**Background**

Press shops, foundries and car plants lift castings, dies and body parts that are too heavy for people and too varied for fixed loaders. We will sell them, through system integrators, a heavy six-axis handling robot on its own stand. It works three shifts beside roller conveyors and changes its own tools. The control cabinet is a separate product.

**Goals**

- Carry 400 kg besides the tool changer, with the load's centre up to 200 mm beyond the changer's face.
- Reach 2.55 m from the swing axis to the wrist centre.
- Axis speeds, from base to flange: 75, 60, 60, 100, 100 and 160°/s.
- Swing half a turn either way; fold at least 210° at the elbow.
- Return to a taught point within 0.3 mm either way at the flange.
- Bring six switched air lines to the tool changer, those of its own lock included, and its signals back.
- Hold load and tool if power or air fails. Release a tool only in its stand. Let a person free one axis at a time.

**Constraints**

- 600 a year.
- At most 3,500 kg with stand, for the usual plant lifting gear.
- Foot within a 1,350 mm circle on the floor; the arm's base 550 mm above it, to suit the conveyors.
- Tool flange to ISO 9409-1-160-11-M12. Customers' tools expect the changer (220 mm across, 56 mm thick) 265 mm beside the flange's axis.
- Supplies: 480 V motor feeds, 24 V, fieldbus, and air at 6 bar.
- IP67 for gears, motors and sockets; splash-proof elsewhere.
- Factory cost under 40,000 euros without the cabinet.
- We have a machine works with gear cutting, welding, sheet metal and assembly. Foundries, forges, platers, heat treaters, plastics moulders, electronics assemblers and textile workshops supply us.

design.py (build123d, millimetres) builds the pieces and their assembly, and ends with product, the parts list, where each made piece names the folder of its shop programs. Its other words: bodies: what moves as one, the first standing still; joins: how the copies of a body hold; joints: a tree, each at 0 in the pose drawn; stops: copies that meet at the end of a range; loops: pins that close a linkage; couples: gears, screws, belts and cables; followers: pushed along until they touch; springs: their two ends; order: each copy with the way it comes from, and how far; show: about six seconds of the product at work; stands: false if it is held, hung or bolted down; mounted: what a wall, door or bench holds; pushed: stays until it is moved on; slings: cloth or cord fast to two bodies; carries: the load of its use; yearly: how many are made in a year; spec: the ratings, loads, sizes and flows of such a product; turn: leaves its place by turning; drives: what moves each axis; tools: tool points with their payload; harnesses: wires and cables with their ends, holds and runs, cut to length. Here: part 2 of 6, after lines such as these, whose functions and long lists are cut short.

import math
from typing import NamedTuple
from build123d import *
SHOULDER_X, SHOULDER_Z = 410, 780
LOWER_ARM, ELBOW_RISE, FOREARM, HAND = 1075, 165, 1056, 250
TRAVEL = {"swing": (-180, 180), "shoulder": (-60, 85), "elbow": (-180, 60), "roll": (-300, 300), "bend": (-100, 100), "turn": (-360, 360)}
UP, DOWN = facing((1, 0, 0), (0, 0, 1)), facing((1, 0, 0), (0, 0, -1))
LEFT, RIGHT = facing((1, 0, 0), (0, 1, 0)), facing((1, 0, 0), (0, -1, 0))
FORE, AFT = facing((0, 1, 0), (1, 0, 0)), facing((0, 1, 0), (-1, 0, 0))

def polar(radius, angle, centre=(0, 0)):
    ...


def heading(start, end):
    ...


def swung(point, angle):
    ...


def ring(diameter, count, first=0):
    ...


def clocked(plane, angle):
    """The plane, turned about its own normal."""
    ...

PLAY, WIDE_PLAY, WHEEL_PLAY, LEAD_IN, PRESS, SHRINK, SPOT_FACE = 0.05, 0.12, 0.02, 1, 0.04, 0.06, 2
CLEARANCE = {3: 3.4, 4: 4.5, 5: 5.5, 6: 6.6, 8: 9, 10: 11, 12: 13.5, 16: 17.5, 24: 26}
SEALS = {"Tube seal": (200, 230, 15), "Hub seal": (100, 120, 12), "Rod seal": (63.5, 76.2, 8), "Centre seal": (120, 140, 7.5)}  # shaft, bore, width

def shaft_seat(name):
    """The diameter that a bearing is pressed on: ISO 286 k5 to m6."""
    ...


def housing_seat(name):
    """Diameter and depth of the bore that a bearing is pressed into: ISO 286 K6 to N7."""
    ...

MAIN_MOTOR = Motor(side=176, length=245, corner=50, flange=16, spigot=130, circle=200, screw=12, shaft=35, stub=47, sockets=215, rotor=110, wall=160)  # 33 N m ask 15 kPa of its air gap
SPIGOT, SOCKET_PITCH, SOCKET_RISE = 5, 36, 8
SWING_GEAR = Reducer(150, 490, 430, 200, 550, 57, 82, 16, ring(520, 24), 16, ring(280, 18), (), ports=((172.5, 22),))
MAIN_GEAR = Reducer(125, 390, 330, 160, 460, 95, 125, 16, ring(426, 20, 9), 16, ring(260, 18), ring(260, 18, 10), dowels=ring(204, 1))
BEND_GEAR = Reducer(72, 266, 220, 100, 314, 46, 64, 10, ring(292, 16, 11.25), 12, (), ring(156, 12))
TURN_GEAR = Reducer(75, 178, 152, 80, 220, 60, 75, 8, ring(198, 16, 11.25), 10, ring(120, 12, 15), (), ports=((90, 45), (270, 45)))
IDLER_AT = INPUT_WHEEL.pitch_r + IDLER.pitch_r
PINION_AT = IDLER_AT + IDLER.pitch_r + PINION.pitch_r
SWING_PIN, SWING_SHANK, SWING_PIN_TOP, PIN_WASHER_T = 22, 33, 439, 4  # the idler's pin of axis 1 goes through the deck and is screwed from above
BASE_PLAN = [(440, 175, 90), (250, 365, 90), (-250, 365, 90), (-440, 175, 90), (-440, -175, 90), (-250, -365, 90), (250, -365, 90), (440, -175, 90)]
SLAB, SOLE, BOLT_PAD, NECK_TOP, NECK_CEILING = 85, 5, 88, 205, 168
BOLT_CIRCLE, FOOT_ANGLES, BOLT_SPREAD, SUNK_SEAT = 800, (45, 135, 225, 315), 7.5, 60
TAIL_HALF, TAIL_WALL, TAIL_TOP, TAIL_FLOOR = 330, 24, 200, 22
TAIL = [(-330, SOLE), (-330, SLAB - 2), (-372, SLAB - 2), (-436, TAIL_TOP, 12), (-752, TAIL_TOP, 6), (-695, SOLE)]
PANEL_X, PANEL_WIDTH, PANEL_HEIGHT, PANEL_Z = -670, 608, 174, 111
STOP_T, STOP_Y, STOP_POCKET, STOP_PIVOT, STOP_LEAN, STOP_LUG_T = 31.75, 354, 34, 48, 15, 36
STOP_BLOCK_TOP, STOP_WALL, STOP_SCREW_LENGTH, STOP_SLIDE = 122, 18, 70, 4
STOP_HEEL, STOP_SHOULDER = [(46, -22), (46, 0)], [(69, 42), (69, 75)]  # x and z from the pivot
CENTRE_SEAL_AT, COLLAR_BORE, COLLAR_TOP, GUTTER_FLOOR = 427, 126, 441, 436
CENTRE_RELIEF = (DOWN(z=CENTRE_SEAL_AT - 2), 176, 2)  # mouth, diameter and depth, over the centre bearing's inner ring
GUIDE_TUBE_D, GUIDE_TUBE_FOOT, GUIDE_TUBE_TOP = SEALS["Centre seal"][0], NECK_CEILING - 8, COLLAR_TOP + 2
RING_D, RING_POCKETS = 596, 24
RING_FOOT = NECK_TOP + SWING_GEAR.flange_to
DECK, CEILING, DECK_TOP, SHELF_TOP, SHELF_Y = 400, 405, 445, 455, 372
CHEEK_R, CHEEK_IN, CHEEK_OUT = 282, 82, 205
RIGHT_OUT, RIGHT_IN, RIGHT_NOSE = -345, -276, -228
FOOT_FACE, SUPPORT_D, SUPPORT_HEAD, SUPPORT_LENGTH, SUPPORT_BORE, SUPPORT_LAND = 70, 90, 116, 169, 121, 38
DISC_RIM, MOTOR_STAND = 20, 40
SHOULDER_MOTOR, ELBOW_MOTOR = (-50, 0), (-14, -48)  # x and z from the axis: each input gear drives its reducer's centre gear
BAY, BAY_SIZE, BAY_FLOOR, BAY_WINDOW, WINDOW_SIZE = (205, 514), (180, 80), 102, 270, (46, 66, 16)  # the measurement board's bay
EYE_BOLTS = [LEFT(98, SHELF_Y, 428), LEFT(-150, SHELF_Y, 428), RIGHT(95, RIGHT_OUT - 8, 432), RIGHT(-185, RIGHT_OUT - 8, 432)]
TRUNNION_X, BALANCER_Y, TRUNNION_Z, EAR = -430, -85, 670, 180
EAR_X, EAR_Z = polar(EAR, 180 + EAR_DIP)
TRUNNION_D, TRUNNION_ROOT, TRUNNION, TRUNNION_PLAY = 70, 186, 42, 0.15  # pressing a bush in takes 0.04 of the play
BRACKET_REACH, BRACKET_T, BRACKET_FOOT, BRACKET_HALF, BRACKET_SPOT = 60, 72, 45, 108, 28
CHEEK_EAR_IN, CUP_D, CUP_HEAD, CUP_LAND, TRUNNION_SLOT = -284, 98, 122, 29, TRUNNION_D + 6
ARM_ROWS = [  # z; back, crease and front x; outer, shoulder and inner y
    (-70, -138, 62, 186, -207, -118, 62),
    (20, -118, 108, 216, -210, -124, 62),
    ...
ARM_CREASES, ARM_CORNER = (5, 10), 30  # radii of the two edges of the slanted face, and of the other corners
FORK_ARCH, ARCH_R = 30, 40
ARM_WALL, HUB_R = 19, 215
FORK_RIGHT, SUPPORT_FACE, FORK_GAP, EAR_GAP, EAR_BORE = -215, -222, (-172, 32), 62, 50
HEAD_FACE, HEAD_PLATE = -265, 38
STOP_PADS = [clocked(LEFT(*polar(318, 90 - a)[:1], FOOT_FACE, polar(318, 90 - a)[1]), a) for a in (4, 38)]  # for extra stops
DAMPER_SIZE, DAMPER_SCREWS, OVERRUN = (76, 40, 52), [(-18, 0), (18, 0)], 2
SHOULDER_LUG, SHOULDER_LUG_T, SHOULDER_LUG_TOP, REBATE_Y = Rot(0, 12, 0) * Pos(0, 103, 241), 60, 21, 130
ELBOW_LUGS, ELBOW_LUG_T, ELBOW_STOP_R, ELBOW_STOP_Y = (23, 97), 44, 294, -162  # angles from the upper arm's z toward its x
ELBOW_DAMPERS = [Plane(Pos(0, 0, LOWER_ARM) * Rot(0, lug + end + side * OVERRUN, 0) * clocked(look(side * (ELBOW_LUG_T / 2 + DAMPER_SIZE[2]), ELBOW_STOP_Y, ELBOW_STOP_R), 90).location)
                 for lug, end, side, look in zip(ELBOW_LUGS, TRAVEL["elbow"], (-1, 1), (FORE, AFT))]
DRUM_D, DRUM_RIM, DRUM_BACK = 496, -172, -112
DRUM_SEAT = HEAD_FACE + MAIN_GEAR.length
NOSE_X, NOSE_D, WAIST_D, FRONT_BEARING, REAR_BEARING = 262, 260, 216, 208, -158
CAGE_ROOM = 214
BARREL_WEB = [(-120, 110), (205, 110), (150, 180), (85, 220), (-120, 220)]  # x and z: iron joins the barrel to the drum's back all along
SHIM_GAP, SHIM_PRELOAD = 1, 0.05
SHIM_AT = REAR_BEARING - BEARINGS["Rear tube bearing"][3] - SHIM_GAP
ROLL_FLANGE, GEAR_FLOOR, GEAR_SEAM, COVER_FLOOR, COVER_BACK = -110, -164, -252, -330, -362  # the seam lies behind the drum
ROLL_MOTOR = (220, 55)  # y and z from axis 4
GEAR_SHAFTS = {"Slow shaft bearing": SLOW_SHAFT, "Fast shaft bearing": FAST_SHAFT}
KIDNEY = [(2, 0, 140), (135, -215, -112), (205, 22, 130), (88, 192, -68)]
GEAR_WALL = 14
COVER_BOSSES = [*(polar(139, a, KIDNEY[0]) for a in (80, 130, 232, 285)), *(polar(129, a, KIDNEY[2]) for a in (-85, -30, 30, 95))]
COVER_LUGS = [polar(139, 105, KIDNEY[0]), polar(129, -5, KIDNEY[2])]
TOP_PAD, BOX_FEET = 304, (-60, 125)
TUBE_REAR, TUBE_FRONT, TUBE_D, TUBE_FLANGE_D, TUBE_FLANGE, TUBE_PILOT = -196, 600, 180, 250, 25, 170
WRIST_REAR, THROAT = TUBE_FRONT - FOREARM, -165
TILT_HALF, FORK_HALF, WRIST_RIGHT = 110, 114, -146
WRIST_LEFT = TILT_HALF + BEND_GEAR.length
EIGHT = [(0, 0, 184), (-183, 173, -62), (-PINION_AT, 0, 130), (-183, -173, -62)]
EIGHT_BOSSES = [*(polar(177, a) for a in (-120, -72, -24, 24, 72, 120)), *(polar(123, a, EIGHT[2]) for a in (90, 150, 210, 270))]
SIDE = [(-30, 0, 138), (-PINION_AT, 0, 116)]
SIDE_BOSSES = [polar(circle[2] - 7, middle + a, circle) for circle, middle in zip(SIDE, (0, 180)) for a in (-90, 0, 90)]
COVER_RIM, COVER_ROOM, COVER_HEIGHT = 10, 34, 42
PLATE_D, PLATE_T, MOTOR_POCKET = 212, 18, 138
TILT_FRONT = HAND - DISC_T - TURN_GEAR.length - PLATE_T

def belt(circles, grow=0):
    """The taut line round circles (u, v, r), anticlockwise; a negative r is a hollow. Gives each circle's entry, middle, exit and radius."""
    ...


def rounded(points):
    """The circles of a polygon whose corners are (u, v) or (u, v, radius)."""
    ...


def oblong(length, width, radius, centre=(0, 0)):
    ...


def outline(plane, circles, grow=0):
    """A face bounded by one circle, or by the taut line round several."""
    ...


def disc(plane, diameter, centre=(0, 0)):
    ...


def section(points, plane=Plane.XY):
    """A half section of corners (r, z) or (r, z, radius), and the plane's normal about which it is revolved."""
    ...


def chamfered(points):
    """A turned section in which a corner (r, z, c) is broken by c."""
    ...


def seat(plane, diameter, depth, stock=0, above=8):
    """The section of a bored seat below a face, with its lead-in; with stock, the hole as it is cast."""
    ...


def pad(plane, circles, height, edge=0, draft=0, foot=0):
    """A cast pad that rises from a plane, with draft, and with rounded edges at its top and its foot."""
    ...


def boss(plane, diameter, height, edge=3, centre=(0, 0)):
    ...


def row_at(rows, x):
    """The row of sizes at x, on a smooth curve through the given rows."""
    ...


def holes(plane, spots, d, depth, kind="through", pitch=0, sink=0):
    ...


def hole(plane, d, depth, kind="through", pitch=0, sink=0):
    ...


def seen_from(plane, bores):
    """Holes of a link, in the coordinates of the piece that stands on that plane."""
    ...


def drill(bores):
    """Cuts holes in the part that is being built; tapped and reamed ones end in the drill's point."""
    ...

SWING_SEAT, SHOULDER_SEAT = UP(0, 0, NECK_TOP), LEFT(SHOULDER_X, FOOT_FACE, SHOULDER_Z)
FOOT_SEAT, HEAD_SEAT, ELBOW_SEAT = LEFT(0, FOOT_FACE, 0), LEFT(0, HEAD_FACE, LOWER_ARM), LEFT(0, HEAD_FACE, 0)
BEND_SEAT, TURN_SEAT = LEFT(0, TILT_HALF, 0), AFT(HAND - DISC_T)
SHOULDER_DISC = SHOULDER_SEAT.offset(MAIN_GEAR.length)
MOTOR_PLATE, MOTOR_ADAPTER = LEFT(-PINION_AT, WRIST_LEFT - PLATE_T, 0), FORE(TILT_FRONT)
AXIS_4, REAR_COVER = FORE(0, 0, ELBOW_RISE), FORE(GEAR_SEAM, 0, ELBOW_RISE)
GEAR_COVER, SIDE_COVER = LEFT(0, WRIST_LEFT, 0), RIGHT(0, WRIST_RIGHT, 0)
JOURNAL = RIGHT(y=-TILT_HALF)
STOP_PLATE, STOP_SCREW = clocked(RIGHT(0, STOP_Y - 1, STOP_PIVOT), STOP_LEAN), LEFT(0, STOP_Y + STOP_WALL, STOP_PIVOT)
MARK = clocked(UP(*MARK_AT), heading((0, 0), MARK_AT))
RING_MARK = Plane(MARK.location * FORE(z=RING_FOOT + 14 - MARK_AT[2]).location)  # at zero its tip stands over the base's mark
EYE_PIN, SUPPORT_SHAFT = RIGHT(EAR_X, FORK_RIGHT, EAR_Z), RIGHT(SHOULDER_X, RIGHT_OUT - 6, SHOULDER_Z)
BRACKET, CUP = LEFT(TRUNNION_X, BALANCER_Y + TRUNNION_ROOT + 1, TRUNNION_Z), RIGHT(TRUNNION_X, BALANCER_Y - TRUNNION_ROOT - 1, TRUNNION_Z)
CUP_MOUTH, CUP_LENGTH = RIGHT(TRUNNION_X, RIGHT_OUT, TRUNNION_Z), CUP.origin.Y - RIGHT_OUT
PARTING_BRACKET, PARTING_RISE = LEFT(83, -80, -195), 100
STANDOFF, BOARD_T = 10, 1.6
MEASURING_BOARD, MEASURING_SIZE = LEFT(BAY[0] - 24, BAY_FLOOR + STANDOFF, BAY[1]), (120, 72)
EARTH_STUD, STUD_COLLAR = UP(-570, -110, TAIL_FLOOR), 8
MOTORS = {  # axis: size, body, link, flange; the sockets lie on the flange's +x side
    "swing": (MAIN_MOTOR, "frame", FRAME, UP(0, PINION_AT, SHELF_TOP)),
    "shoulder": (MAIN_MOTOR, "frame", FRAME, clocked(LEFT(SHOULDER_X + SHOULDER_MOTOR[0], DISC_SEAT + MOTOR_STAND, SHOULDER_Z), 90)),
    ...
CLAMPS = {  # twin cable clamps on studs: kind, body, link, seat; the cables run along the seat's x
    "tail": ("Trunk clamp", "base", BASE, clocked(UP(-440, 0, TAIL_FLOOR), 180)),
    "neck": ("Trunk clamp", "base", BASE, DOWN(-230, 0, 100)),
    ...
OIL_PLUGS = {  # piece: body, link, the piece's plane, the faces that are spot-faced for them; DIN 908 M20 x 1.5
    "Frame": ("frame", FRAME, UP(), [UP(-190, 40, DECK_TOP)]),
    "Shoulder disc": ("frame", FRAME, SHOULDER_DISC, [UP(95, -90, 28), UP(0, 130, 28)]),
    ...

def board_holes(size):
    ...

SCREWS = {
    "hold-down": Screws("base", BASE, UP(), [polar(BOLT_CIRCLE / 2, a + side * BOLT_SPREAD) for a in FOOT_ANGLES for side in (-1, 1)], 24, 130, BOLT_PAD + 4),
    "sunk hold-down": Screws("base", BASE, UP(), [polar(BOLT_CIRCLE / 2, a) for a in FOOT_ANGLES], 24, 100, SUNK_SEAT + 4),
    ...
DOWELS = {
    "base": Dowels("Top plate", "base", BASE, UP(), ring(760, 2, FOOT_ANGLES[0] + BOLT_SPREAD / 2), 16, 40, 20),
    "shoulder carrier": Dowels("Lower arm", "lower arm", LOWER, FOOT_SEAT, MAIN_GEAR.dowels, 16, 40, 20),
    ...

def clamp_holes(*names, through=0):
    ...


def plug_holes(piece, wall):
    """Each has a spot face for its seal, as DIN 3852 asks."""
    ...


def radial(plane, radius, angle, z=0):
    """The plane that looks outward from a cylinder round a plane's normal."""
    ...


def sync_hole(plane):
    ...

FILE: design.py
# ---------------------------------------------------------------- the large castings; stock is what the foundry leaves on machined faces
def foot_outline(angle, radius):
    return [(*polar(BOLT_CIRCLE / 2, angle + side * BOLT_SPREAD), radius) for side in (-1, 1)]


def base_casting(stock=0):
    with BuildPart() as part:
        add(pad(UP(z=SOLE), rounded(BASE_PLAN), SLAB - SOLE, edge=10, draft=1.5))
        revolve(*section([(0, 60), (345, 60), (345, SLAB - 2), (240, 132, 12), (236, 162, 14), (204, 170, 14), (204, NECK_TOP + stock), (0, NECK_TOP + stock)]))
        # tail, cable tunnel, stop pin block, calibration pad and the four feet
        extrude(outline(RIGHT(y=TAIL_HALF), rounded(TAIL)), 2 * TAIL_HALF)
        add(pad(UP(z=60), oblong(320, 200, 50, (-320, 0)), 118, edge=34, draft=4))
        add(pad(UP(z=SOLE), oblong(210, 92, 10, (0, 326)), STOP_BLOCK_TOP - SOLE, edge=4))
        add(pad(MARK.offset(-60), oblong(60, 64, 8, (14, 0)), 60, edge=2))
        for angle in FOOT_ANGLES:
            extrude(outline(UP(z=-stock), foot_outline(angle, 33)), BOLT_PAD + 2 * stock)
            extrude(outline(UP(z=BOLT_PAD + stock), foot_outline(angle, 33)), 40, mode=Mode.SUBTRACT)
        # the hollows under the slab and the neck, the tunnel and the connector bay
        with BuildPart(mode=Mode.SUBTRACT):
            extrude(outline(UP(z=-10), rounded(BASE_PLAN), -TAIL_WALL), 62)
            extrude(outline(RIGHT(y=TAIL_HALF - TAIL_WALL), rounded([(-434, -10), (-330, -10), (-330, 52), (-385, 52), (-434, 142, 6)])), 2 * (TAIL_HALF - TAIL_WALL))
            for stays in (*(foot_outline(angle, 34) for angle in FOOT_ANGLES), oblong(210, 72, 10, (0, 336)), oblong(200, 190, 10, (-380, 0))):
                extrude(outline(UP(z=-10), stays), 160, mode=Mode.SUBTRACT)
        revolve(*section([(0, -10), (315, -10), (312, 62, 20), (215, 105, 20), (172, 125, 20), (170, NECK_CEILING + 2, 6), (155, NECK_CEILING + 2), (155, NECK_CEILING - stock), (0, NECK_CEILING - stock)]), mode=Mode.SUBTRACT)
        extrude(outline(FORE(-500), oblong(140, 125, 20, (0, TAIL_FLOOR + 62.5))), 380, mode=Mode.SUBTRACT)
        extrude(outline(UP(z=TAIL_FLOOR), oblong(400, 2 * (TAIL_HALF - TAIL_WALL), 20, (-658, 0))), 200, mode=Mode.SUBTRACT)
        for side in (-1, 1):
            extrude(outline(UP(z=TAIL_FLOOR), oblong(24, 44, 4, (PANEL_X + 12, side * 294))), 172)
        add(boss(CLAMPS["neck"][3].offset(-55), 36, 55))
        # the stop pin's stepped pocket, open below so that dirt falls through, and its inner wall
        extrude(outline(UP(z=SOLE), oblong(180, 44, 10, (0, STOP_Y - STOP_POCKET - 10))), SLAB)
        (heel, knee), (shoulder, rise) = STOP_HEEL[1], STOP_SHOULDER[0]
        wall = [(heel, -STOP_PIVOT), (heel, knee), (shoulder, rise - 8, 10), (shoulder, STOP_BLOCK_TOP)]
        extrude(outline(RIGHT(0, STOP_Y, STOP_PIVOT), rounded([*wall, *((-u, *rest) for u, *rest in wall[::-1])])), STOP_POCKET, mode=Mode.SUBTRACT)
        # seats of the reducer and the guide tube
        revolve(*seat(SWING_SEAT, SWING_GEAR.pilot, SPIGOT + 1, stock), mode=Mode.SUBTRACT)
        extrude(disc(UP(z=100), GUIDE_TUBE_D + 1 - 2 * stock), 120, mode=Mode.SUBTRACT)
    return part.part


BASE_HOLES = [
    *SCREWS["hold-down"].clear(BOLT_PAD), *SCREWS["sunk hold-down"].clear(BOLT_PAD), *holes(UP(z=BOLT_PAD), SCREWS["sunk hold-down"].spots, 48, BOLT_PAD - SUNK_SEAT, "sunk"),
    *SCREWS["swing carrier"].clear(), *SCREWS["guide tube"].tapped(),
    *hole(STOP_SCREW, CLEARANCE[12], STOP_WALL, sink=27), *hole(STOP_SCREW.offset(-STOP_WALL - STOP_POCKET), 12, STOP_SCREW_LENGTH - STOP_WALL - STOP_POCKET + 3, "tapped"),
    *SCREWS["tail lid"].tapped(), *SCREWS["panel"].tapped(), *SCREWS["mark"].tapped(),
    *clamp_holes("tail", through=TAIL_FLOOR - SOLE), *clamp_holes("neck"), *hole(EARTH_STUD, 6, TAIL_FLOOR - SOLE, "tapped through"),
    *hole(LEFT(-640, TAIL_HALF, 70), 10, 12, "tapped"), *hole(RIGHT(-640, -TAIL_HALF, 70), 10, 12, "tapped"),
    *holes(STOP_SCREW, [(-25, -20)], 6, 10, "tapped", sink=16), *holes(STOP_SCREW, [(0, 32)], 6, 10, "tapped"), *DOWELS["base"].slip(),
]


def make_base():
    with BuildPart() as part:
        add(base_casting())
        drill(BASE_HOLES)
    return part.part


TUB_REAR, CHEEK_EDGE = -580, 26
TUB_ROWS = [(DECK, 400, -305, 290), (462, 470, RIGHT_OUT, 250), (620, 540, RIGHT_OUT, 45), (920, 540, RIGHT_OUT, 44)]  # z, front x, right y, nose radius
RIGHT_CHEEK = [  # x, z and radius: from the support's crown along the saddle, round the balancer's ear, and through the scoop under it
    (SHOULDER_X + 8, SHOULDER_Z + 8, 102), (250, 965, -110), (-215, 1985, -1200), (TRUNNION_X - 12, TRUNNION_Z, 108), (-392, 458, -96), (-240, 424, 48), (600, 424, 48), (600, 700, 48)]
POST_IN, POST_PLAN = 104, [(-96, 40, 26), (-96, 235, 26), (-200, 235, 90), (-285, 180, 90), (-420, 170, 26), (-420, 40, 26)]
POST_SIDE = [(-60, DECK + 20), (-60, 790), (-367, 790, 12), (-367, 548, 16), (-338, 512, 40), (-338, DECK + 20)]
CHEEK = [(SHOULDER_X, SHOULDER_Z, CHEEK_R), (150, 900, 36), (20, 872, -84), (-68, 752, 40), (-68, DECK + 46, 40), (410, DECK + 62, 60)]
CHEEK_BOSSES = [(-180, 655), (80, 645)]
POST_PAD, POST_HOLES = LEFT(-140, 240, 672), [(0, -47), (0, 0), (0, 47)]
POST_BOSSES = [LEFT(-312, 188, z) for z in (492, 540, 667, 712)]
SHELF_HEEL = [(-230, SHELF_Y, 30), (-330, 250, 40)]
HEEL_HOLE = radial(UP(*polar(100, heading(*SHELF_HEEL), SHELF_HEEL[0])), 0, heading(*SHELF_HEEL) - 90, 428)


def rebate_end(side, behind=0):
    """The line in the frame on which a damper's face stands at the rear (-1) or front (1) stop, from the inside outward."""
    lug = Pos(SHOULDER_X, 0, SHOULDER_Z) * Rot(0, TRAVEL["shoulder"][side > 0] + side * OVERRUN, 0) * SHOULDER_LUG
    points = [(lug * Pos(side * (SHOULDER_LUG_T / 2 + DAMPER_SIZE[2] + behind), 0, out)).position for out in (-120, 150)]
    return [(p.X, p.Z) for p in points]


def rear_post():
    """It sweeps in behind the swing motor to the width of the balancer's left ear, under a rounded top."""
    with BuildPart() as part:
        extrude(outline(UP(z=DECK + 20), rounded(POST_PLAN)), 368)
        fillet(part.faces().sort_by(Axis.Z)[-1].edges(), 22)
        extrude(outline(RIGHT(y=POST_IN), rounded(POST_SIDE)), -200, mode=Mode.INTERSECT)
    return part.part

def frame_casting(stock=0):
    with BuildPart() as part:
        # the tub: the chin, and the right cheek that runs out into the balancer's ear; it is open along the balancer
        loft([outline(UP(z=z), rounded([(front, 150, 20), (TUB_REAR, 150, 8), (TUB_REAR, right, 8), (front, right, nose)])) for z, front, right, nose in TUB_ROWS], ruled=True)
        add(pad(RIGHT(y=200), RIGHT_CHEEK, 200.5 - RIGHT_OUT, edge=CHEEK_EDGE), mode=Mode.INTERSECT)
        extrude(outline(UP(z=DECK_TOP), rounded([(TUB_REAR, CHEEK_EAR_IN), (-330, CHEEK_EAR_IN, 30), (-330, 200), (TUB_REAR, 200)])), 400, mode=Mode.SUBTRACT)
        extrude(outline(UP(z=DECK), rounded([(-200, 150), (-328, 150), (-328, -150, 200), (-262, -290), (-200, -290)])), DECK_TOP - DECK)
        for floor, length in ((DECK_TOP, 820), (550, 890)):
            extrude(outline(FORE(-500), oblong(CHEEK_IN + 22 - RIGHT_IN, 700, 30, ((CHEEK_IN + 22 + RIGHT_IN) / 2, floor + 350))), length, mode=Mode.SUBTRACT)
        extrude(outline(UP(z=DECK_TOP), oblong(200, 280, 50, (300, -54))), 100, mode=Mode.SUBTRACT)
        extrude(outline(FORE(300), oblong(CHEEK_IN + 4 - RIGHT_NOSE, 700, 44, ((CHEEK_IN + 4 + RIGHT_NOSE) / 2, 480 + 350))), 400, mode=Mode.SUBTRACT)
        add(pad(RIGHT(y=RIGHT_IN + 1), rounded([(-250, 490, 30), (190, 490, 30), (300, 620, 30), (150, 735, 30), (-250, 735, 30)]), 44, edge=10), mode=Mode.SUBTRACT)
        # the left cheek, its wall and post, and the shelf of the swing motor
        add(pad(RIGHT(y=CHEEK_OUT), CHEEK, CHEEK_OUT - CHEEK_IN, edge=7, foot=30))
        add(rear_post())
        extrude(outline(UP(z=DECK_TOP), oblong(196, 200, 20, (0, 238))), 285, mode=Mode.SUBTRACT)
        extrude(outline(UP(z=700), oblong(196, 120, 20, (0, 236))), 200, mode=Mode.SUBTRACT)
        extrude(outline(UP(z=DECK_TOP + 40), oblong(240, 60, 16, (-50, CHEEK_IN - 10))), 400, mode=Mode.SUBTRACT)
        add(pad(UP(z=DECK), rounded([(300, 110, 10), (260, 230, 40), (180, SHELF_Y, 30), *SHELF_HEEL, (-330, 110, 10)]), SHELF_TOP - DECK - 4, edge=5))
        extrude(outline(MOTORS["swing"][3].offset(-10), oblong(160, 160, 8)), 10 + stock)
        extrude(outline(SCREWS["bracket"].plane.offset(stock), oblong(60, 2 * BRACKET_HALF - 4, 8)), -30)
        # the ribbed ring, with its stop lug and the pinion's pocket
        with BuildPart(mode=Mode.PRIVATE) as skirt:
            extrude(disc(UP(z=RING_FOOT - stock), RING_D), DECK + 10 - RING_FOOT + stock)
            with PolarLocations(0, RING_POCKETS, 180 / RING_POCKETS):
                add(pad(AFT(RING_D / 2 + 2, 0, RING_FOOT + 30), oblong(42, 140, 12), 22, edge=5, draft=8), mode=Mode.SUBTRACT)
        add(skirt.part)
        add(pad(FORE(-STOP_LUG_T / 2), rounded([(-280, 298, 6), (-STOP_Y - 3, 314, 8), (-STOP_Y - 3, 420, 12), (-325, 456, 8), (-280, 456, 6)]), STOP_LUG_T, edge=3, foot=3))
        add(boss(DOWN(0, PINION_AT, DECK + 5), 88, 45, edge=8))
        add(pad(RING_MARK.offset(-12), oblong(44, 24, 4), 12, edge=2))
        # bosses of the support shaft, the lifting eyes and the accessories; the hole through which the balancer's pin is drawn
        add(boss(SUPPORT_SHAFT.offset(-20), 150, 20 + stock, edge=0))
        add(boss(LEFT(*SUPPORT_SHAFT.offset(-60).origin), 170, SUPPORT_BORE - 60, edge=5))
        for diameter, depth in ((SUPPORT_D, SUPPORT_BORE), (SUPPORT_HEAD, SUPPORT_LAND)):
            revolve(*seat(SUPPORT_SHAFT, diameter, depth + 10, stock), mode=Mode.SUBTRACT)
        extrude(disc(SUPPORT_SHAFT.offset(-SUPPORT_LAND), 160, (20, 4)), 2 * SUPPORT_LAND - SUPPORT_BORE, mode=Mode.SUBTRACT)
        for plane in [*EYE_BOLTS[2:], RIGHT(-50, RIGHT_OUT - 8, 432)]:
            add(boss(plane.offset(-60), 54, 60, edge=5))
        for spot in CHEEK_BOSSES:
            add(boss(RIGHT(y=RIGHT_OUT + 5), 50, 17, edge=5, centre=spot))
        extrude(disc(RIGHT(SHOULDER_X - EAR, RIGHT_IN + 5, SHOULDER_Z), 96), 90, mode=Mode.SUBTRACT)
        extrude(disc(RIGHT(-318, RIGHT_IN + 5, 728), 56), 90, mode=Mode.SUBTRACT)
        for diameter, depth in ((CUP_D, CUP_LENGTH), (CUP_HEAD, CUP_LAND)):
            revolve(*seat(CUP_MOUTH, diameter, depth, stock), mode=Mode.SUBTRACT)
        extrude(outline(UP(*CUP.origin), oblong(TRUNNION_SLOT, 2 * (TRUNNION + 1), 2)), 140, mode=Mode.SUBTRACT)
        add(boss(LEFT(148, 170, 884), 56, 62, edge=10))
        add(pad(POST_PAD.offset(-12), [(*spot, 19) for spot in POST_HOLES[::2]], 12, edge=3))
        for plane in POST_BOSSES:
            add(boss(plane.offset(-20), 36, 20))
        add(pad(Plane((429, 9, 426), (0, 1, 0), (1, 0, -1.1)).offset(-8), oblong(50, 28, 8), 13, edge=3))
        # cores in the cheeks and the post, open to the inside and the underside
        extrude(outline(UP(z=DECK - 1), rounded([(284, 108, 12), (468, 108, 12), (468, 176, 12), (244, 176, 12)])), 56, mode=Mode.SUBTRACT)
        extrude(outline(UP(z=DECK), oblong(152, 68, 12, (392, 142))), 138, mode=Mode.SUBTRACT)
        extrude(outline(UP(z=460), rounded([(-122, 90), (-122, 196, 14), (-185, 196, 14), (-275, 146, 14), (-312, 146, 14), (-312, 90)])), 296, mode=Mode.SUBTRACT)
        extrude(outline(RIGHT(y=178), rounded([(120, 580, 12), (240, 580, 8), (156, 715, 40), (156, 815, 12), (120, 795, 12)])), 110, mode=Mode.SUBTRACT)
        extrude(outline(RIGHT(y=RIGHT_NOSE + 1), rounded([(300, 525, 20), (395, 525, 20), (505, 625, 20), (505, 680, 20), (300, 680, 20)])), 71, mode=Mode.SUBTRACT)
        # swing gear chamber, motor seat, seats of the centre bearing and its seal, collar, gutter and drain
        revolve(*seat(DOWN(z=RING_FOOT), SWING_GEAR.body, 30, stock), mode=Mode.SUBTRACT)
        revolve(*section([(0, RING_FOOT + 20), (248, RING_FOOT + 20), (248, CEILING + 6, 10), (215, CEILING + 6), (215, CEILING - stock), (0, CEILING - stock)]), mode=Mode.SUBTRACT)
        extrude(outline(UP(z=372), [(0, IDLER_AT, 78), (0, PINION_AT, 28)]), CEILING - 376, mode=Mode.SUBTRACT)
        extrude(disc(UP(0, IDLER_AT, 352), 152), 24, mode=Mode.SUBTRACT)
        extrude(disc(UP(0, PINION_AT, 380), 52), 100, mode=Mode.SUBTRACT)
        extrude(disc(UP(0, IDLER_AT, SWING_PIN_TOP), 34), 30, mode=Mode.SUBTRACT)
        revolve(*seat(MOTORS["swing"][3], MAIN_MOTOR.spigot, SPIGOT + 1, stock), mode=Mode.SUBTRACT)
        revolve(*seat(DOWN(z=CEILING), *housing_seat("Centre gear bearing"), stock), mode=Mode.SUBTRACT)
        revolve(*seat(*CENTRE_RELIEF, stock), mode=Mode.SUBTRACT)
        revolve(*seat(DOWN(z=CENTRE_SEAL_AT), *SEALS["Centre seal"][1:], stock), mode=Mode.SUBTRACT)
        revolve(*section([(0, DECK), (COLLAR_BORE / 2, DECK), (COLLAR_BORE / 2, COLLAR_TOP), (70, COLLAR_TOP), (84, GUTTER_FLOOR), (100, GUTTER_FLOOR, 5), (100, 490), (0, 490)]), mode=Mode.SUBTRACT)
        extrude(outline(AFT(-88, -20, GUTTER_FLOOR + 9), oblong(20, 20, 6)), 280, mode=Mode.SUBTRACT)
        # shoulder reducer's seat, the dampers' rebate and the board's bay
        revolve(*seat(SHOULDER_SEAT.offset(CHEEK_OUT - FOOT_FACE), MAIN_GEAR.flange + 14, CHEEK_OUT - FOOT_FACE - MAIN_GEAR.flange_from, stock), mode=Mode.SUBTRACT)
        revolve(*seat(SHOULDER_SEAT.offset(MAIN_GEAR.flange_from), MAIN_GEAR.body, 60, stock), mode=Mode.SUBTRACT)
        extrude(disc(SHOULDER_SEAT, MAIN_GEAR.body + 12), REBATE_Y - FOOT_FACE, mode=Mode.SUBTRACT)
        rebate, with_stops = (outline(RIGHT(y=REBATE_Y), rounded([*rebate_end(1, t), (850, 1200), (-30, 1200), *rebate_end(-1, t)[::-1]])) for t in (0, 40))
        extrude([rebate, disc(RIGHT(SHOULDER_X, REBATE_Y, SHOULDER_Z), 486) - with_stops], REBATE_Y - FOOT_FACE, dir=(0, -1, 0), mode=Mode.SUBTRACT)
        add(pad(clocked(SHOULDER_SEAT.offset(REBATE_Y + 2 - FOOT_FACE), -65), oblong(44, 110, 10, (CHEEK_R - 2, 0)), 22, edge=4))  # calibration tab
        extrude(disc(UP(SHOULDER_X, 150, SHOULDER_Z + CHEEK_R - 1), 400), 30, mode=Mode.SUBTRACT)  # it ends level with the cheek, to stand on
        extrude(outline(LEFT(BAY[0], BAY_FLOOR, BAY[1]), oblong(*BAY_SIZE, 8)), 110, mode=Mode.SUBTRACT)
        extrude(outline(LEFT(BAY_WINDOW, 60, BAY[1]), oblong(*WINDOW_SIZE)), 60, mode=Mode.SUBTRACT)
    return part.part


FRAME_HOLES = [
    *SCREWS["swing case"].tapped(), *SCREWS["swing motor"].tapped(), *SCREWS["shoulder case"].tapped(), *SCREWS["bay cover"].tapped(),
    *SCREWS["bracket"].tapped(), *SCREWS["ring mark"].tapped(), *clamp_holes("deck", "chin"), *plug_holes("Frame", DECK_TOP - CEILING),
    *holes(MEASURING_BOARD.offset(-STANDOFF), board_holes(MEASURING_SIZE), 3, 8, "tapped"),
    *hole(DOWN(0, IDLER_AT, CEILING), SWING_PIN, SWING_PIN_TOP - CEILING, "reamed"), *holes(LEFT(-26, SHELF_Y, 428), [(-16, 0), (16, 0)], 6, 10, "tapped"),
    *(b for plane in EYE_BOLTS for b in hole(plane, 20, 34, "tapped")), *holes(RIGHT(y=RIGHT_OUT - 12), CHEEK_BOSSES, 12, 18, "tapped"),
    *holes(RIGHT(y=RIGHT_OUT), [(-10, 630), (20, 630)], 10, 14, "tapped"), *hole(HEEL_HOLE, 10, 14, "tapped"),
    *(b for spot in ring(RING_D, RING_POCKETS, -90)[1:] for b in hole(Plane((*spot, RING_FOOT + 42), z_dir=(*spot, 0)), 12, 16, "tapped")),  # for extra stops
    *holes(POST_PAD, POST_HOLES, 16, 24, "tapped"), *(b for plane in POST_BOSSES for b in hole(plane, 16, 20, "tapped")),
]


def make_frame():
    with BuildPart() as part:
        add(frame_casting())
        drill(FRAME_HOLES)
    return part.part


def arm_section(z, wall=0):
    _, back, crease, front, outer, shoulder, inner = row_at(ARM_ROWS, z)
    sharp, soft = (radius + wall for radius in ARM_CREASES)
    arcs, edges = belt(rounded([(front, inner, ARM_CORNER), (back, inner, ARM_CORNER), (back, outer, ARM_CORNER), (crease, outer, sharp), (front, shoulder, soft)]), -wall), []
    for (entry, middle, leave, _), following in zip(arcs, arcs[1:] + arcs[:1]):
        edges += [Edge.make_bezier(entry, Vector(middle) * 2 - (Vector(entry) + Vector(leave)) / 2, leave), Edge.make_line(leave, following[0])]
    return UP(z=z) * Face(Wire(edges))


def arm_left(x, z, rise=3):
    """The top of a low pad on the lower arm's left face."""
    below, here, above = (row_at(ARM_ROWS, z + step)[-1] for step in (-10, 0, 10))
    return Plane((x, here, z), (1, 0, 0), (0, 20, below - above)).offset(rise)


def arm_right(x, z):
    """The plane that touches the lower arm's outer face."""
    below, here, above = (row_at(ARM_ROWS, z + step)[4] for step in (-50, 0, 50))
    return Plane((x, here, z), (1, 0, 0), (0, -100, above - below))


def lower_arm_casting(stock=0):
    head = RIGHT(0, HEAD_FACE, LOWER_ARM)
    with BuildPart() as part:
        loft([arm_section(z) for z in range(ARM_ROWS[0][0], ARM_ROWS[-1][0] + 1, 50)])
        loft([arm_section(z, ARM_WALL) for z in range(ARM_ROWS[0][0] - 12, ARM_ROWS[-1][0] + 13, 51)], mode=Mode.SUBTRACT)
        # the head: a plate for the elbow reducer under a hood that is cut back for the cables
        extrude(outline(Plane(Pos(0, 0, LOWER_ARM) * Rot(0, 8, 0) * FORE(-400).location), rounded([(-440, -172), (-345, -76, 120), (-298, 90), (-298, 300), (-440, 300)])), 800, mode=Mode.SUBTRACT)
        add(pad(head.offset(5), [(0, 0, HUB_R)], HEAD_PLATE - 8, edge=5, foot=5))
        extrude(disc(head.offset(-stock), MAIN_GEAR.carrier - 10), HEAD_PLATE + SPOT_FACE + stock)
        # the foot: a fork with the reducer's hub on the left, the support bearing on the right and the balancer's ears between
        extrude(outline(FORE(0), oblong(FORK_GAP[1] - FORK_GAP[0], 300, ARCH_R, (sum(FORK_GAP) / 2, FORK_ARCH - 150))), 400, mode=Mode.SUBTRACT)
        extrude(outline(FORE(-300), oblong(FORK_GAP[1] - FORK_GAP[0], 300, ARCH_R, (sum(FORK_GAP) / 2, -10))), 300, mode=Mode.SUBTRACT)
        add(pad(RIGHT(y=FOOT_FACE - 5), [(0, 0, HUB_R), (EAR_X, EAR_Z, 55)], FOOT_FACE - 3 - FORK_GAP[1], edge=5, foot=5))
        add(pad(RIGHT(y=FORK_GAP[0] + 2), [(0, 0, 112), (EAR_X, EAR_Z, 58)], FORK_GAP[0] - FORK_RIGHT - 1, edge=5, foot=5))
        extrude(disc(FOOT_SEAT.offset(-10), MAIN_GEAR.carrier - 26), 10 + stock)
        extrude(disc(RIGHT(y=FORK_RIGHT + 3), 180), 20, mode=Mode.SUBTRACT)
        extrude(disc(LEFT(y=SUPPORT_FACE - stock), 170), 20 + stock)
        extrude(disc(RIGHT(EAR_X, BALANCER_Y - EAR_GAP / 2, EAR_Z), 100), BALANCER_Y - EAR_GAP / 2 - FORK_RIGHT + stock)
        extrude(disc(LEFT(EAR_X, BALANCER_Y + EAR_GAP / 2, EAR_Z), 100), 100)
        # pads of the stops and clamps, the dampers' lug and wedge, bosses, the sunk oval and the core hole
        for plane, depth in zip(STOP_PADS, (46, 36)):
            extrude(outline(plane.offset(-depth), oblong(76, 44, 10)), depth)
        add(pad(Plane(SHOULDER_LUG * LEFT(y=-70).location), oblong(SHOULDER_LUG_T, 80, 5), 70 + SHOULDER_LUG_TOP + stock, foot=3))
        wedge = [plane.from_local_coords((end * (DAMPER_SIZE[0] / 2 + 3), 0)) for plane in ELBOW_DAMPERS for end in (-1, 1)]
        add(pad(LEFT(y=ELBOW_STOP_Y - 40), rounded([(p.X, -p.Z, 3) for p in wedge]), 40 + DAMPER_SIZE[1] / 2))
        add(pad(LEFT(0, -256, LOWER_ARM - 304), oblong(130, 92, 10), 66, edge=2))
        extrude(outline(LEFT(0, -262, LOWER_ARM - 308), oblong(52, 40, 12)), 68, mode=Mode.SUBTRACT)
        add(boss(CLAMPS["shank"][3].offset(-44), 34, 44))
        add(boss(CLAMPS["hood"][3].offset(-38), 34, 38))
        for plane in ARM_BOSSES:
            add(boss(plane.offset(-26), 44, 26, edge=5))
            add(boss(plane.offset(-44), 40, 20, edge=8), mode=Mode.SUBTRACT)  # cored from inside
        for plane in ARM_LEFT_BOSSES:
            add(boss(plane.offset(-12), 32, 12, edge=2))
        add(pad(arm_left(-120, 724, 4).offset(-14), oblong(76, 50, 24), 14, edge=2))
        add(pad(arm_left(108, 562, 8).offset(-20), oblong(110, 26, 12), 20, edge=6))  # the rib over the core hole
        add(pad(arm_left(72, 377).offset(-12), oblong(90, 34, 6), 12, edge=2))  # the foundry's number pad
        extrude(outline(ARM_OVAL_AT.offset(-OVAL_DEPTH), ARM_OVAL, 12), -16, taper=20)
        add(pad(ARM_OVAL_AT.offset(-OVAL_DEPTH), ARM_OVAL, 40, foot=4), mode=Mode.SUBTRACT)
        extrude(disc(LEFT(90, -170, 500), 80), 200, mode=Mode.SUBTRACT)
        # seats
        for plane in (FOOT_SEAT, HEAD_SEAT):
            revolve(*seat(plane, MAIN_GEAR.pilot, SPIGOT + 1, stock), mode=Mode.SUBTRACT)
        revolve(*seat(RIGHT(y=SUPPORT_FACE), *housing_seat("Support bearing"), stock), mode=Mode.SUBTRACT)
        extrude(disc(RIGHT(y=-160), 124), 70, mode=Mode.SUBTRACT)
        revolve(*seat(EYE_PIN, EAR_BORE, 300, stock), mode=Mode.SUBTRACT)
        extrude(disc(head.offset(HEAD_PLATE + SPOT_FACE), 34, SCREWS["elbow carrier"].spots[11]), 30, mode=Mode.SUBTRACT)  # the hood's rim runs out here
        for spot in sorted(SCREWS["elbow carrier"].spots, key=lambda spot: spot[1])[:4]:  # room for the spot facer and the key
            extrude(disc(head.offset(60), 54, spot), 120, mode=Mode.SUBTRACT)
    return part.part


ARM_BOSSES = [RIGHT(76, -384, 520), RIGHT(-70, -386, 530), RIGHT(-110, -424, 880), RIGHT(20, -424, 850)]
ARM_LEFT_BOSSES = [arm_left(x, z) for x, z in ((-25, 368), (169, 386), (-12, 535), (182, 552))]
ARM_OVAL_AT, ARM_OVAL, OVAL_DEPTH = arm_right(42, 388), [(-3, -34, 54), (3, 34, 54)], 13
LOWER_ARM_HOLES = [
    *SCREWS["shoulder carrier"].tapped(), *SCREWS["elbow carrier"].clear(sunk=SPOT_FACE), *SCREWS["eye pin"].tapped(),
    *(b for name, s in SCREWS.items() if name.startswith(("damper", "guard")) for b in s.tapped()), *clamp_holes("shank", "hood"),
    *DOWELS["shoulder carrier"].tight(), *DOWELS["elbow carrier"].tight(),
    *(b for plane in ARM_BOSSES + ARM_LEFT_BOSSES for b in hole(plane, 10, 12, "tapped")), *(b for plane in STOP_PADS for b in holes(plane, DAMPER_SCREWS, 12, 18, "tapped")),
]


def make_lower_arm():
    with BuildPart() as part:
        add(lower_arm_casting())
        drill(LOWER_ARM_HOLES)
    return part.part


ROLL_PAD = Plane(MOTORS["roll"][3].location * Pos(0, 7))
GEAR_CASE_SEATS = [(AFT(GEAR_FLOOR, y, ELBOW_RISE + z), *housing_seat(name)) for name, (y, z) in GEAR_SHAFTS.items()]


def arm_housing_casting(stock=0):
    seam, floor = AXIS_4.offset(GEAR_SEAM - stock), AFT(GEAR_FLOOR, 0, ELBOW_RISE)
    with BuildPart() as part:
        # the tube's barrel, the gear case behind it and the drum beside it
        revolve(*section([(0, -150), (WAIST_D / 2, -150), (WAIST_D / 2, 130, 60), (NOSE_D / 2, 185, 20), (NOSE_D / 2, NOSE_X + stock), (0, NOSE_X + stock)], AXIS_4))
        add(pad(seam, KIDNEY, ROLL_FLANGE - 6 - GEAR_SEAM + stock, edge=14))
        extrude(outline(MOTORS["roll"][3].offset(-60), oblong(174, 174, 24)), 58)
        extrude(outline(ROLL_PAD.offset(-4), oblong(172, 158, 23)), 4 + stock)
        for spot in COVER_BOSSES + COVER_LUGS:
            add(boss(seam, 24, 40 + stock, edge=6, centre=spot))
        revolve(*section([(0, DRUM_RIM - stock), (DRUM_D / 2, DRUM_RIM - stock), (DRUM_D / 2 - 2, DRUM_BACK, 10), (170, DRUM_BACK + 1), (120, DRUM_BACK + 7), (0, DRUM_BACK + 7)], LEFT()))
        extrude(outline(FORE(95), rounded([(-120, -60), (-95, -60), (-60, 50, 60), (20, 75), (-120, 160)])), 30)
        extrude(outline(RIGHT(y=DRUM_BACK - 3), rounded(BARREL_WEB)), -30)
        for spot in MAIN_GEAR.case_holes:
            add(boss(LEFT(y=DRUM_BACK - 5), 30, 17, edge=6, centre=spot))
        for angle in ELBOW_LUGS:
            add(pad(clocked(RIGHT(y=-120), 90 - angle), oblong(84, ELBOW_LUG_T, 6, (DRUM_D / 2 + 30, 0)), 51, edge=3))
        add(pad(clocked(LEFT(y=-138), 124), oblong(70, 44, 8, (DRUM_D / 2 - 18, 0)), 32, edge=4))  # calibration pad
        extrude(disc(FORE(315), 400), 30, mode=Mode.SUBTRACT)  # a flat on the front lug to stand on
        # pads of the elbow motor, the brackets, the clamps and the oil plugs
        extrude(outline(MOTORS["elbow"][3].offset(-15), oblong(166, 166, 14)), 15 + stock)
        for x in BOX_FEET:
            add(pad(UP(x, 30, 230), oblong(40, 92, 12), TOP_PAD - 230, edge=3))
        add(boss(CLAMPS["crown"][3].offset(-75), 40, 75))
        add(boss(CLAMPS["nose"][3].offset(-20), 36, 20))
        add(boss(CLAMPS["drum"][3].offset(-50), 32, 50))
        add(pad(PARTING_BRACKET.offset(-45), oblong(32, 52, 10), 45, edge=2))
        for plane in OIL_PLUGS["Arm housing"][3]:
            add(boss(plane.offset(-25), 40, 25))
        # rooms and seats
        extrude(disc(AXIS_4.offset(-200), 178), 480, mode=Mode.SUBTRACT)
        extrude(outline(seam, KIDNEY, -GEAR_WALL), GEAR_FLOOR + 5 - GEAR_SEAM + stock, mode=Mode.SUBTRACT)
        extrude(disc(floor.offset(-6), 218) - disc(floor.offset(-6), 178), GEAR_FLOOR + 6 - SHIM_AT - SHIM_GAP + stock)
        add(boss(RIGHT(y=DRUM_BACK + 12), 36, 30, centre=MAIN_GEAR.case_holes[7]))  # it keeps this screw's hole out of the gear room's oil
        for mouth, outside, width in GEAR_CASE_SEATS:
            extrude(disc(mouth.offset(-6), outside + 8), 6 + stock)
            extrude(disc(mouth.offset(stock), outside + 8), 50, mode=Mode.SUBTRACT)
            revolve(*seat(mouth, outside, width, stock), mode=Mode.SUBTRACT)
            extrude(disc(mouth, outside - 10), -width - 3, mode=Mode.SUBTRACT)
        extrude(disc(AXIS_4.offset(FRONT_BEARING), CAGE_ROOM), 8, both=True, mode=Mode.SUBTRACT)  # the shoulder touches the outer ring only
        revolve(*seat(AFT(REAR_BEARING - 32, 0, ELBOW_RISE), *housing_seat("Rear tube bearing"), stock), mode=Mode.SUBTRACT)
        revolve(*seat(AXIS_4.offset(NOSE_X), housing_seat("Front tube bearing")[0], NOSE_X - FRONT_BEARING, stock), mode=Mode.SUBTRACT)
        revolve(*seat(RIGHT(y=DRUM_RIM), MAIN_GEAR.flange, DRUM_SEAT - DRUM_RIM, stock), mode=Mode.SUBTRACT)
        add(boss(LEFT(y=DRUM_SEAT - 10), 360, 16, edge=4), mode=Mode.SUBTRACT)
        for axis in ("elbow", "roll"):
            revolve(*seat(MOTORS[axis][3], MAIN_MOTOR.spigot, SPIGOT + 1, stock), mode=Mode.SUBTRACT)
        extrude(disc(MOTORS["elbow"][3], 74), -56, mode=Mode.SUBTRACT)
        extrude(outline(AXIS_4.offset(ROLL_FLANGE), [(*ROLL_MOTOR, 22), (*polar(18, 27, ROLL_MOTOR), 22)]), -56, mode=Mode.SUBTRACT)
    return part.part


ARM_HOUSING_HOLES = [
    *(b for name in ("elbow case", "elbow motor", "roll motor", "rear cover", "box foot 1", "box foot 2", "parting bracket") for b in SCREWS[name].tapped()),
    *clamp_holes("crown", "nose", "drum"), *plug_holes("Arm housing", 42), *DOWELS["rear cover"].tight("sunk"), *sync_hole(radial(AXIS_4, NOSE_D / 2, 90, NOSE_X - 10)),
]


def make_arm_housing():
    with BuildPart() as part:
        add(arm_housing_casting())
        drill(ARM_HOUSING_HOLES)
    return part.part


def rear_cover_casting(stock=0):
    floor, back = COVER_FLOOR - GEAR_SEAM, COVER_BACK - GEAR_SEAM
    with BuildPart() as part:
        extrude(outline(UP(z=back), KIDNEY), stock - back)
        fillet(part.faces().sort_by(Axis.Z)[0].edges(), 16)
        for spot in COVER_BOSSES:
            extrude(disc(UP(z=-SCREWS["rear cover"].grip), 24, spot), SCREWS["rear cover"].grip + stock)
            extrude(disc(UP(z=-SCREWS["rear cover"].grip), 20, spot), -30, mode=Mode.SUBTRACT)
        for spot in COVER_LUGS:
            add(boss(DOWN(*spot, stock), 24, 36 + stock, edge=6))
        revolve(*section([(40, back + 5), (88, back + 5), (84, back - 22, 16), (40, back - 22, 18)]))  # the cables' collar
        add(pad(DOWN(z=10), [(u, -v, r - GEAR_WALL) for u, v, r in reversed(KIDNEY)], 24 - floor, edge=5), mode=Mode.SUBTRACT)
        for spot, diameter, depth, relief in REAR_COVER_SEATS:
            extrude(disc(UP(z=back + 8), diameter + 22, spot), floor - back - 8 + stock)
            revolve(*seat(UP(*spot, floor), diameter, depth, stock), mode=Mode.SUBTRACT)
            extrude(disc(UP(*spot, floor), diameter - 10), -depth - relief, mode=Mode.SUBTRACT)
        extrude(disc(UP(), 80), back - 2, mode=Mode.SUBTRACT)
    return part.part


REAR_COVER_SEATS = [  # middle, diameter, depth and the relief below; the bearings sit tighter than in iron, to grip when warm
    *((spot, housing_seat(name)[0] - 0.03, housing_seat(name)[1], 2) for name, spot in GEAR_SHAFTS.items()), ((0, 0), *SEALS["Hub seal"][1:], 9)]
REAR_COVER_HOLES = [*seen_from(REAR_COVER, SCREWS["rear cover"].clear() + DOWELS["rear cover"].slip()), *plug_holes("Rear cover", 18)]


def make_rear_cover():
    with BuildPart() as part:
        add(rear_cover_casting())
        drill(REAR_COVER_HOLES)
    return part.part


TUBE_SEATS = [(shaft_seat("Rear tube bearing"), TUBE_REAR, REAR_BEARING + 4), (shaft_seat("Front tube bearing"), FRONT_BEARING - 2, FRONT_BEARING + 38),
              (SEALS["Tube seal"][0], FRONT_BEARING + 38, NOSE_X + 4)]  # diameter, from, to
TUBE_SYNC, TUBE_RELIEF, TUBE_LEAD = LEFT(0, 99, NOSE_X + 15), 6, (0.3, 1)  # the lead-ins are this deep and long


def forearm_tube_casting(stock=0):
    (rear, a, b), (front, c, d), (seal, _, e) = TUBE_SEATS
    back, edge = TUBE_FRONT - TUBE_FLANGE, () if stock else (LEAD_IN,)
    lead = [(front / 2 - TUBE_LEAD[0] + over, c - TUBE_LEAD[1]) for over in sorted({0, stock})]
    with BuildPart() as part:
        revolve(*section(chamfered([
            (48, a - stock), (rear / 2 + stock, a - stock, *edge), (rear / 2 + stock, b), (68, b), (68, c - 14), *lead, (front / 2 + stock, c),
            (front / 2 + stock, d - TUBE_RELIEF), (front / 2 - 1.5, d - TUBE_RELIEF), (front / 2 - 1.5, d + 1, 3), (90, d + 1), (90, d - stock),
            (seal / 2 + stock - TUBE_LEAD[0], d - stock), (seal / 2 + stock, d - stock + TUBE_LEAD[1]), (seal / 2 + stock, e), (96, e), (TUBE_D / 2, e + 20), (TUBE_D / 2, back - 10), (94, back + 2), (99, back + 2), (99, back - stock), (TUBE_FLANGE_D / 2, back - stock),
            (TUBE_FLANGE_D / 2, TUBE_FRONT + stock), ((TUBE_PILOT - WIDE_PLAY) / 2 + stock, TUBE_FRONT + stock), ((TUBE_PILOT - WIDE_PLAY) / 2 + stock, TUBE_FRONT + SPIGOT + stock, *edge),
            (72, TUBE_FRONT + SPIGOT + stock), (72, e + 20), (50, c - 30)])))
        add(pad(LEFT(0, 80, 445), oblong(44, 220, 12), 14, edge=3))
        add(boss(TUBE_SYNC.offset(-14), 16, 14, edge=2))
    return part.part


TUBE_HOLES = [*seen_from(AXIS_4, [*SCREWS["tube wheel"].tapped(), *DOWELS["tube wheel"].tight(), *SCREWS["wrist"].clear(), *DOWELS["wrist"].slip()]), *sync_hole(TUBE_SYNC)]


def make_forearm_tube():
    with BuildPart() as part:
        add(forearm_tube_casting())
        drill(TUBE_HOLES)
    return part.part


WRIST_ROWS = [(WRIST_REAR + 20, 244, 244, 118, 0), (-385, 268, 236, 76, 6), (-320, 304, 232, 36, 16), (THROAT, 304, 244, 30, 16)]  # x, width, height, corner radius, middle y
WRIST_BOSSES = [radial(FORE(), 137, angle, -420) for angle in (-45, 45)]
BEND_SYNC, TURN_SYNC = 70, 45
CHEEK_SYNC = radial(SIDE_COVER, 129, BEND_SYNC, -14)

def wrist_housing_casting(stock=0):
    with BuildPart() as part:
        extrude(disc(FORE(WRIST_REAR - stock), TUBE_FLANGE_D), 34 + stock)
        loft([outline(FORE(x), oblong(width, height, corner, (y, 0))) for x, width, height, corner, y in WRIST_ROWS], ruled=True)
        add(pad(RIGHT(y=WRIST_LEFT + stock), EIGHT, WRIST_LEFT - FORK_HALF + stock, edge=22))
        add(pad(LEFT(y=WRIST_RIGHT - stock), SIDE, -FORK_HALF - WRIST_RIGHT + stock, edge=8))
        add(pad(LEFT(-403, 110, 0), oblong(36, 60, 4), 36, edge=2))
        for plane in WRIST_BOSSES:
            add(boss(plane.offset(-20), 24, 20))
        add(boss(CHEEK_SYNC.offset(-14), 16, 14, edge=2))
        # the room of the bend motor and the cables
        loft([outline(FORE(x), oblong(width, height, 45, (y, 0))) for x, width, height, y in ((-422, 160, 150, 0), (-380, 215, 186, -5), (-320, 256, 196, 8), (THROAT - 26, 256, 196, 8))], ruled=True, mode=Mode.SUBTRACT)
        extrude(disc(FORE(WRIST_REAR - 10), 144), 50, mode=Mode.SUBTRACT)
        extrude(outline(MOTOR_PLATE.offset(-50), oblong(MOTOR_POCKET, MOTOR_POCKET, 18)), 80, mode=Mode.SUBTRACT)
        extrude(outline(RIGHT(-PINION_AT - 10, -100), oblong(150, 140, 50)), 60, mode=Mode.SUBTRACT)
        add(boss(CLAMPS["wrist"][3].offset(-22), 22, 22))
        # seats
        revolve(*seat(GEAR_COVER, BEND_GEAR.flange + 4, BEND_GEAR.length - BEND_GEAR.flange_from, stock), mode=Mode.SUBTRACT)
        revolve(*seat(BEND_SEAT.offset(BEND_GEAR.flange_from), BEND_GEAR.body, 50, stock), mode=Mode.SUBTRACT)
        revolve(*seat(MOTOR_PLATE.offset(PLATE_T), PLATE_D, PLATE_T, stock), mode=Mode.SUBTRACT)
        revolve(*seat(SIDE_COVER, *housing_seat("Journal bearing"), stock), mode=Mode.SUBTRACT)
        extrude(disc(SIDE_COVER, 140), -36, mode=Mode.SUBTRACT)
        revolve(*seat(AFT(WRIST_REAR), TUBE_PILOT, SPIGOT + 1, stock), mode=Mode.SUBTRACT)
    return part.part


BUFFERS = [FORE(THROAT, 0, z) for z in (-102, 102)]
WRIST_HOLES = [
    *seen_from(DOWN(FOREARM, 0, ELBOW_RISE), SCREWS["wrist"].tapped() + DOWELS["wrist"].tight()), *(b for plane in BUFFERS + WRIST_BOSSES for b in hole(plane, 8, 14, "tapped")),
    *DOWELS["gear cover"].tight(), *sync_hole(CHEEK_SYNC),
    *(b for name in ("bend case", "motor plate", "gear cover", "side cover") for b in SCREWS[name].tapped()), *clamp_holes("wrist"),
]


def make_wrist_housing():
    with BuildPart() as part:
        add(wrist_housing_casting())
        drill(WRIST_HOLES)
    return part.part


def dished_cover(shape, bosses, stock):
    """A wrist cover: a rim, a crowned dish, and a scallop for each screw head."""
    with BuildPart() as part:
        extrude(outline(UP(z=-stock), shape), COVER_RIM + stock)
        add(pad(UP(z=COVER_RIM), [(u, v, r - 4) for u, v, r in shape], COVER_HEIGHT - COVER_RIM, edge=16, draft=12))
        for spot in bosses:
            extrude(disc(UP(z=COVER_RIM), 14, spot), COVER_HEIGHT, mode=Mode.SUBTRACT)
        add(pad(UP(z=-6), [(u, v, r - 17) for u, v, r in shape], COVER_ROOM + 6, edge=10, draft=6), mode=Mode.SUBTRACT)
    return part.part


INPUT_BEARING, PLUG_WALL = 30, 18


def gear_cover_casting(stock=0):
    outside, width = housing_seat("Input bearing")
    with BuildPart() as part:
        add(dished_cover(EIGHT, EIGHT_BOSSES, stock))
        revolve(*section([(0, COVER_HEIGHT - 2), (88, COVER_HEIGHT - 2), (82, COVER_HEIGHT + 5, 4), (35, COVER_HEIGHT + 11, 100), (0, COVER_HEIGHT + 11)]))
        extrude(disc(UP(z=INPUT_BEARING - stock), outside + 20), 8 + stock)
        for plane in OIL_PLUGS["Gear cover"][3]:
            add(boss(DOWN(*plane.offset(-4).origin), 40, PLUG_WALL - 4))
        revolve(*seat(DOWN(z=INPUT_BEARING), outside, width, stock), mode=Mode.SUBTRACT)
        extrude(disc(UP(z=INPUT_BEARING), outside - 12), width + 2, mode=Mode.SUBTRACT)
    return part.part


GEAR_COVER_HOLES = [*seen_from(GEAR_COVER, SCREWS["gear cover"].clear() + DOWELS["gear cover"].slip()), *plug_holes("Gear cover", PLUG_WALL)]
SIDE_COVER_HOLES = seen_from(SIDE_COVER, SCREWS["side cover"].clear() + SCREWS["wrist holder"].tapped(COVER_HEIGHT - COVER_ROOM))


def make_gear_cover():
    with BuildPart() as part:
        add(gear_cover_casting())
        drill(GEAR_COVER_HOLES)
    return part.part


def make_side_cover():
    with BuildPart() as part:
        add(dished_cover(SIDE, SIDE_BOSSES, 0))
        drill(SIDE_COVER_HOLES)
    return part.part


JOURNAL_D, JOURNAL_WALL, TILT_R = 104, 20, 116


def tilt_housing_casting(stock=0):
    with BuildPart() as part:
        add(pad(RIGHT(y=TILT_HALF - 4), [(0, 0, TILT_R)], 2 * TILT_HALF - 8, edge=12, foot=12))
        revolve(*section([(0, 0), (100, 0), (104, 85, 20), (TURN_GEAR.flange / 2 - 1, 100, 10), (TURN_GEAR.flange / 2 - 1, TILT_FRONT + stock), (0, TILT_FRONT + stock)], FORE()))
        extrude(disc(BEND_SEAT.offset(-12), 184), 12 + stock)
        extrude(disc(RIGHT(y=12 - TILT_HALF), 130), 12 + stock)
        extrude(outline(FORE(0), oblong(MOTOR_POCKET, MOTOR_POCKET, 22)), 140, mode=Mode.SUBTRACT)
        add(pad(RIGHT(y=74), [(0, 0, 100)], 74 + TILT_HALF - JOURNAL_WALL, edge=8, foot=8), mode=Mode.SUBTRACT)
        revolve(*seat(BEND_SEAT, BEND_GEAR.pilot, SPIGOT + 1, stock), mode=Mode.SUBTRACT)
        revolve(*seat(JOURNAL, JOURNAL_D, 30, stock), mode=Mode.SUBTRACT)
        revolve(*seat(MOTOR_ADAPTER, ADAPTER_PILOT, 4, stock), mode=Mode.SUBTRACT)
    return part.part


ADAPTER_PILOT = 184
TILT_HOLES = [*SCREWS["bend carrier"].tapped(), *SCREWS["turn case"].tapped(), *sync_hole(radial(RIGHT(), TILT_R, BEND_SYNC, 86))]


def make_tilt_housing():
    with BuildPart() as part:
        add(tilt_housing_casting())
        drill(TILT_HOLES)
    return part.part


def shoulder_disc_casting(stock=0):
    motor = UP(SHOULDER_MOTOR[0], 0, MOTOR_STAND)
    rim, pilot = MAIN_GEAR.flange / 2, (MAIN_GEAR.carrier - PLAY) / 2 + stock
    with BuildPart() as part:
        revolve(*section([(0, 8), (150, 8, 4), (152, -3 - stock), (pilot, -3 - stock), (pilot, -stock), (rim, -stock), (rim, DISC_RIM + stock), (192, DISC_RIM + stock), (192, 24), (186, 28, 4), (0, 28)]))
        extrude(outline(motor.offset(-15), oblong(184, 184, 24)), 15 + stock)
        add(boss(UP(40, 0, 20), 96, 16, edge=7))
        revolve(*seat(motor, MAIN_MOTOR.spigot, SPIGOT + 1, stock), mode=Mode.SUBTRACT)
        extrude(disc(motor, 56), -MOTOR_STAND, mode=Mode.SUBTRACT)
    return part.part


SHOULDER_DISC_HOLES = [*holes(UP(z=DISC_RIM), MAIN_GEAR.case_holes, CLEARANCE[16], DISC_RIM), *seen_from(SHOULDER_DISC, SCREWS["shoulder motor"].tapped()), *plug_holes("Shoulder disc", 20),
                       *holes(UP(z=DISC_RIM), [swung(spot, 9) for spot in MAIN_GEAR.case_holes[::10]], 12, DISC_RIM, "tapped through")]  # to jack it off its seat


def make_shoulder_disc():
    with BuildPart() as part:
        add(shoulder_disc_casting())
        drill(SHOULDER_DISC_HOLES)
    return part.part


# ---------------------------------------------------------------- balancer
CAN_FLANGE = rounded([(*spot, 30) for spot in ring(412, 8, 22.5)])
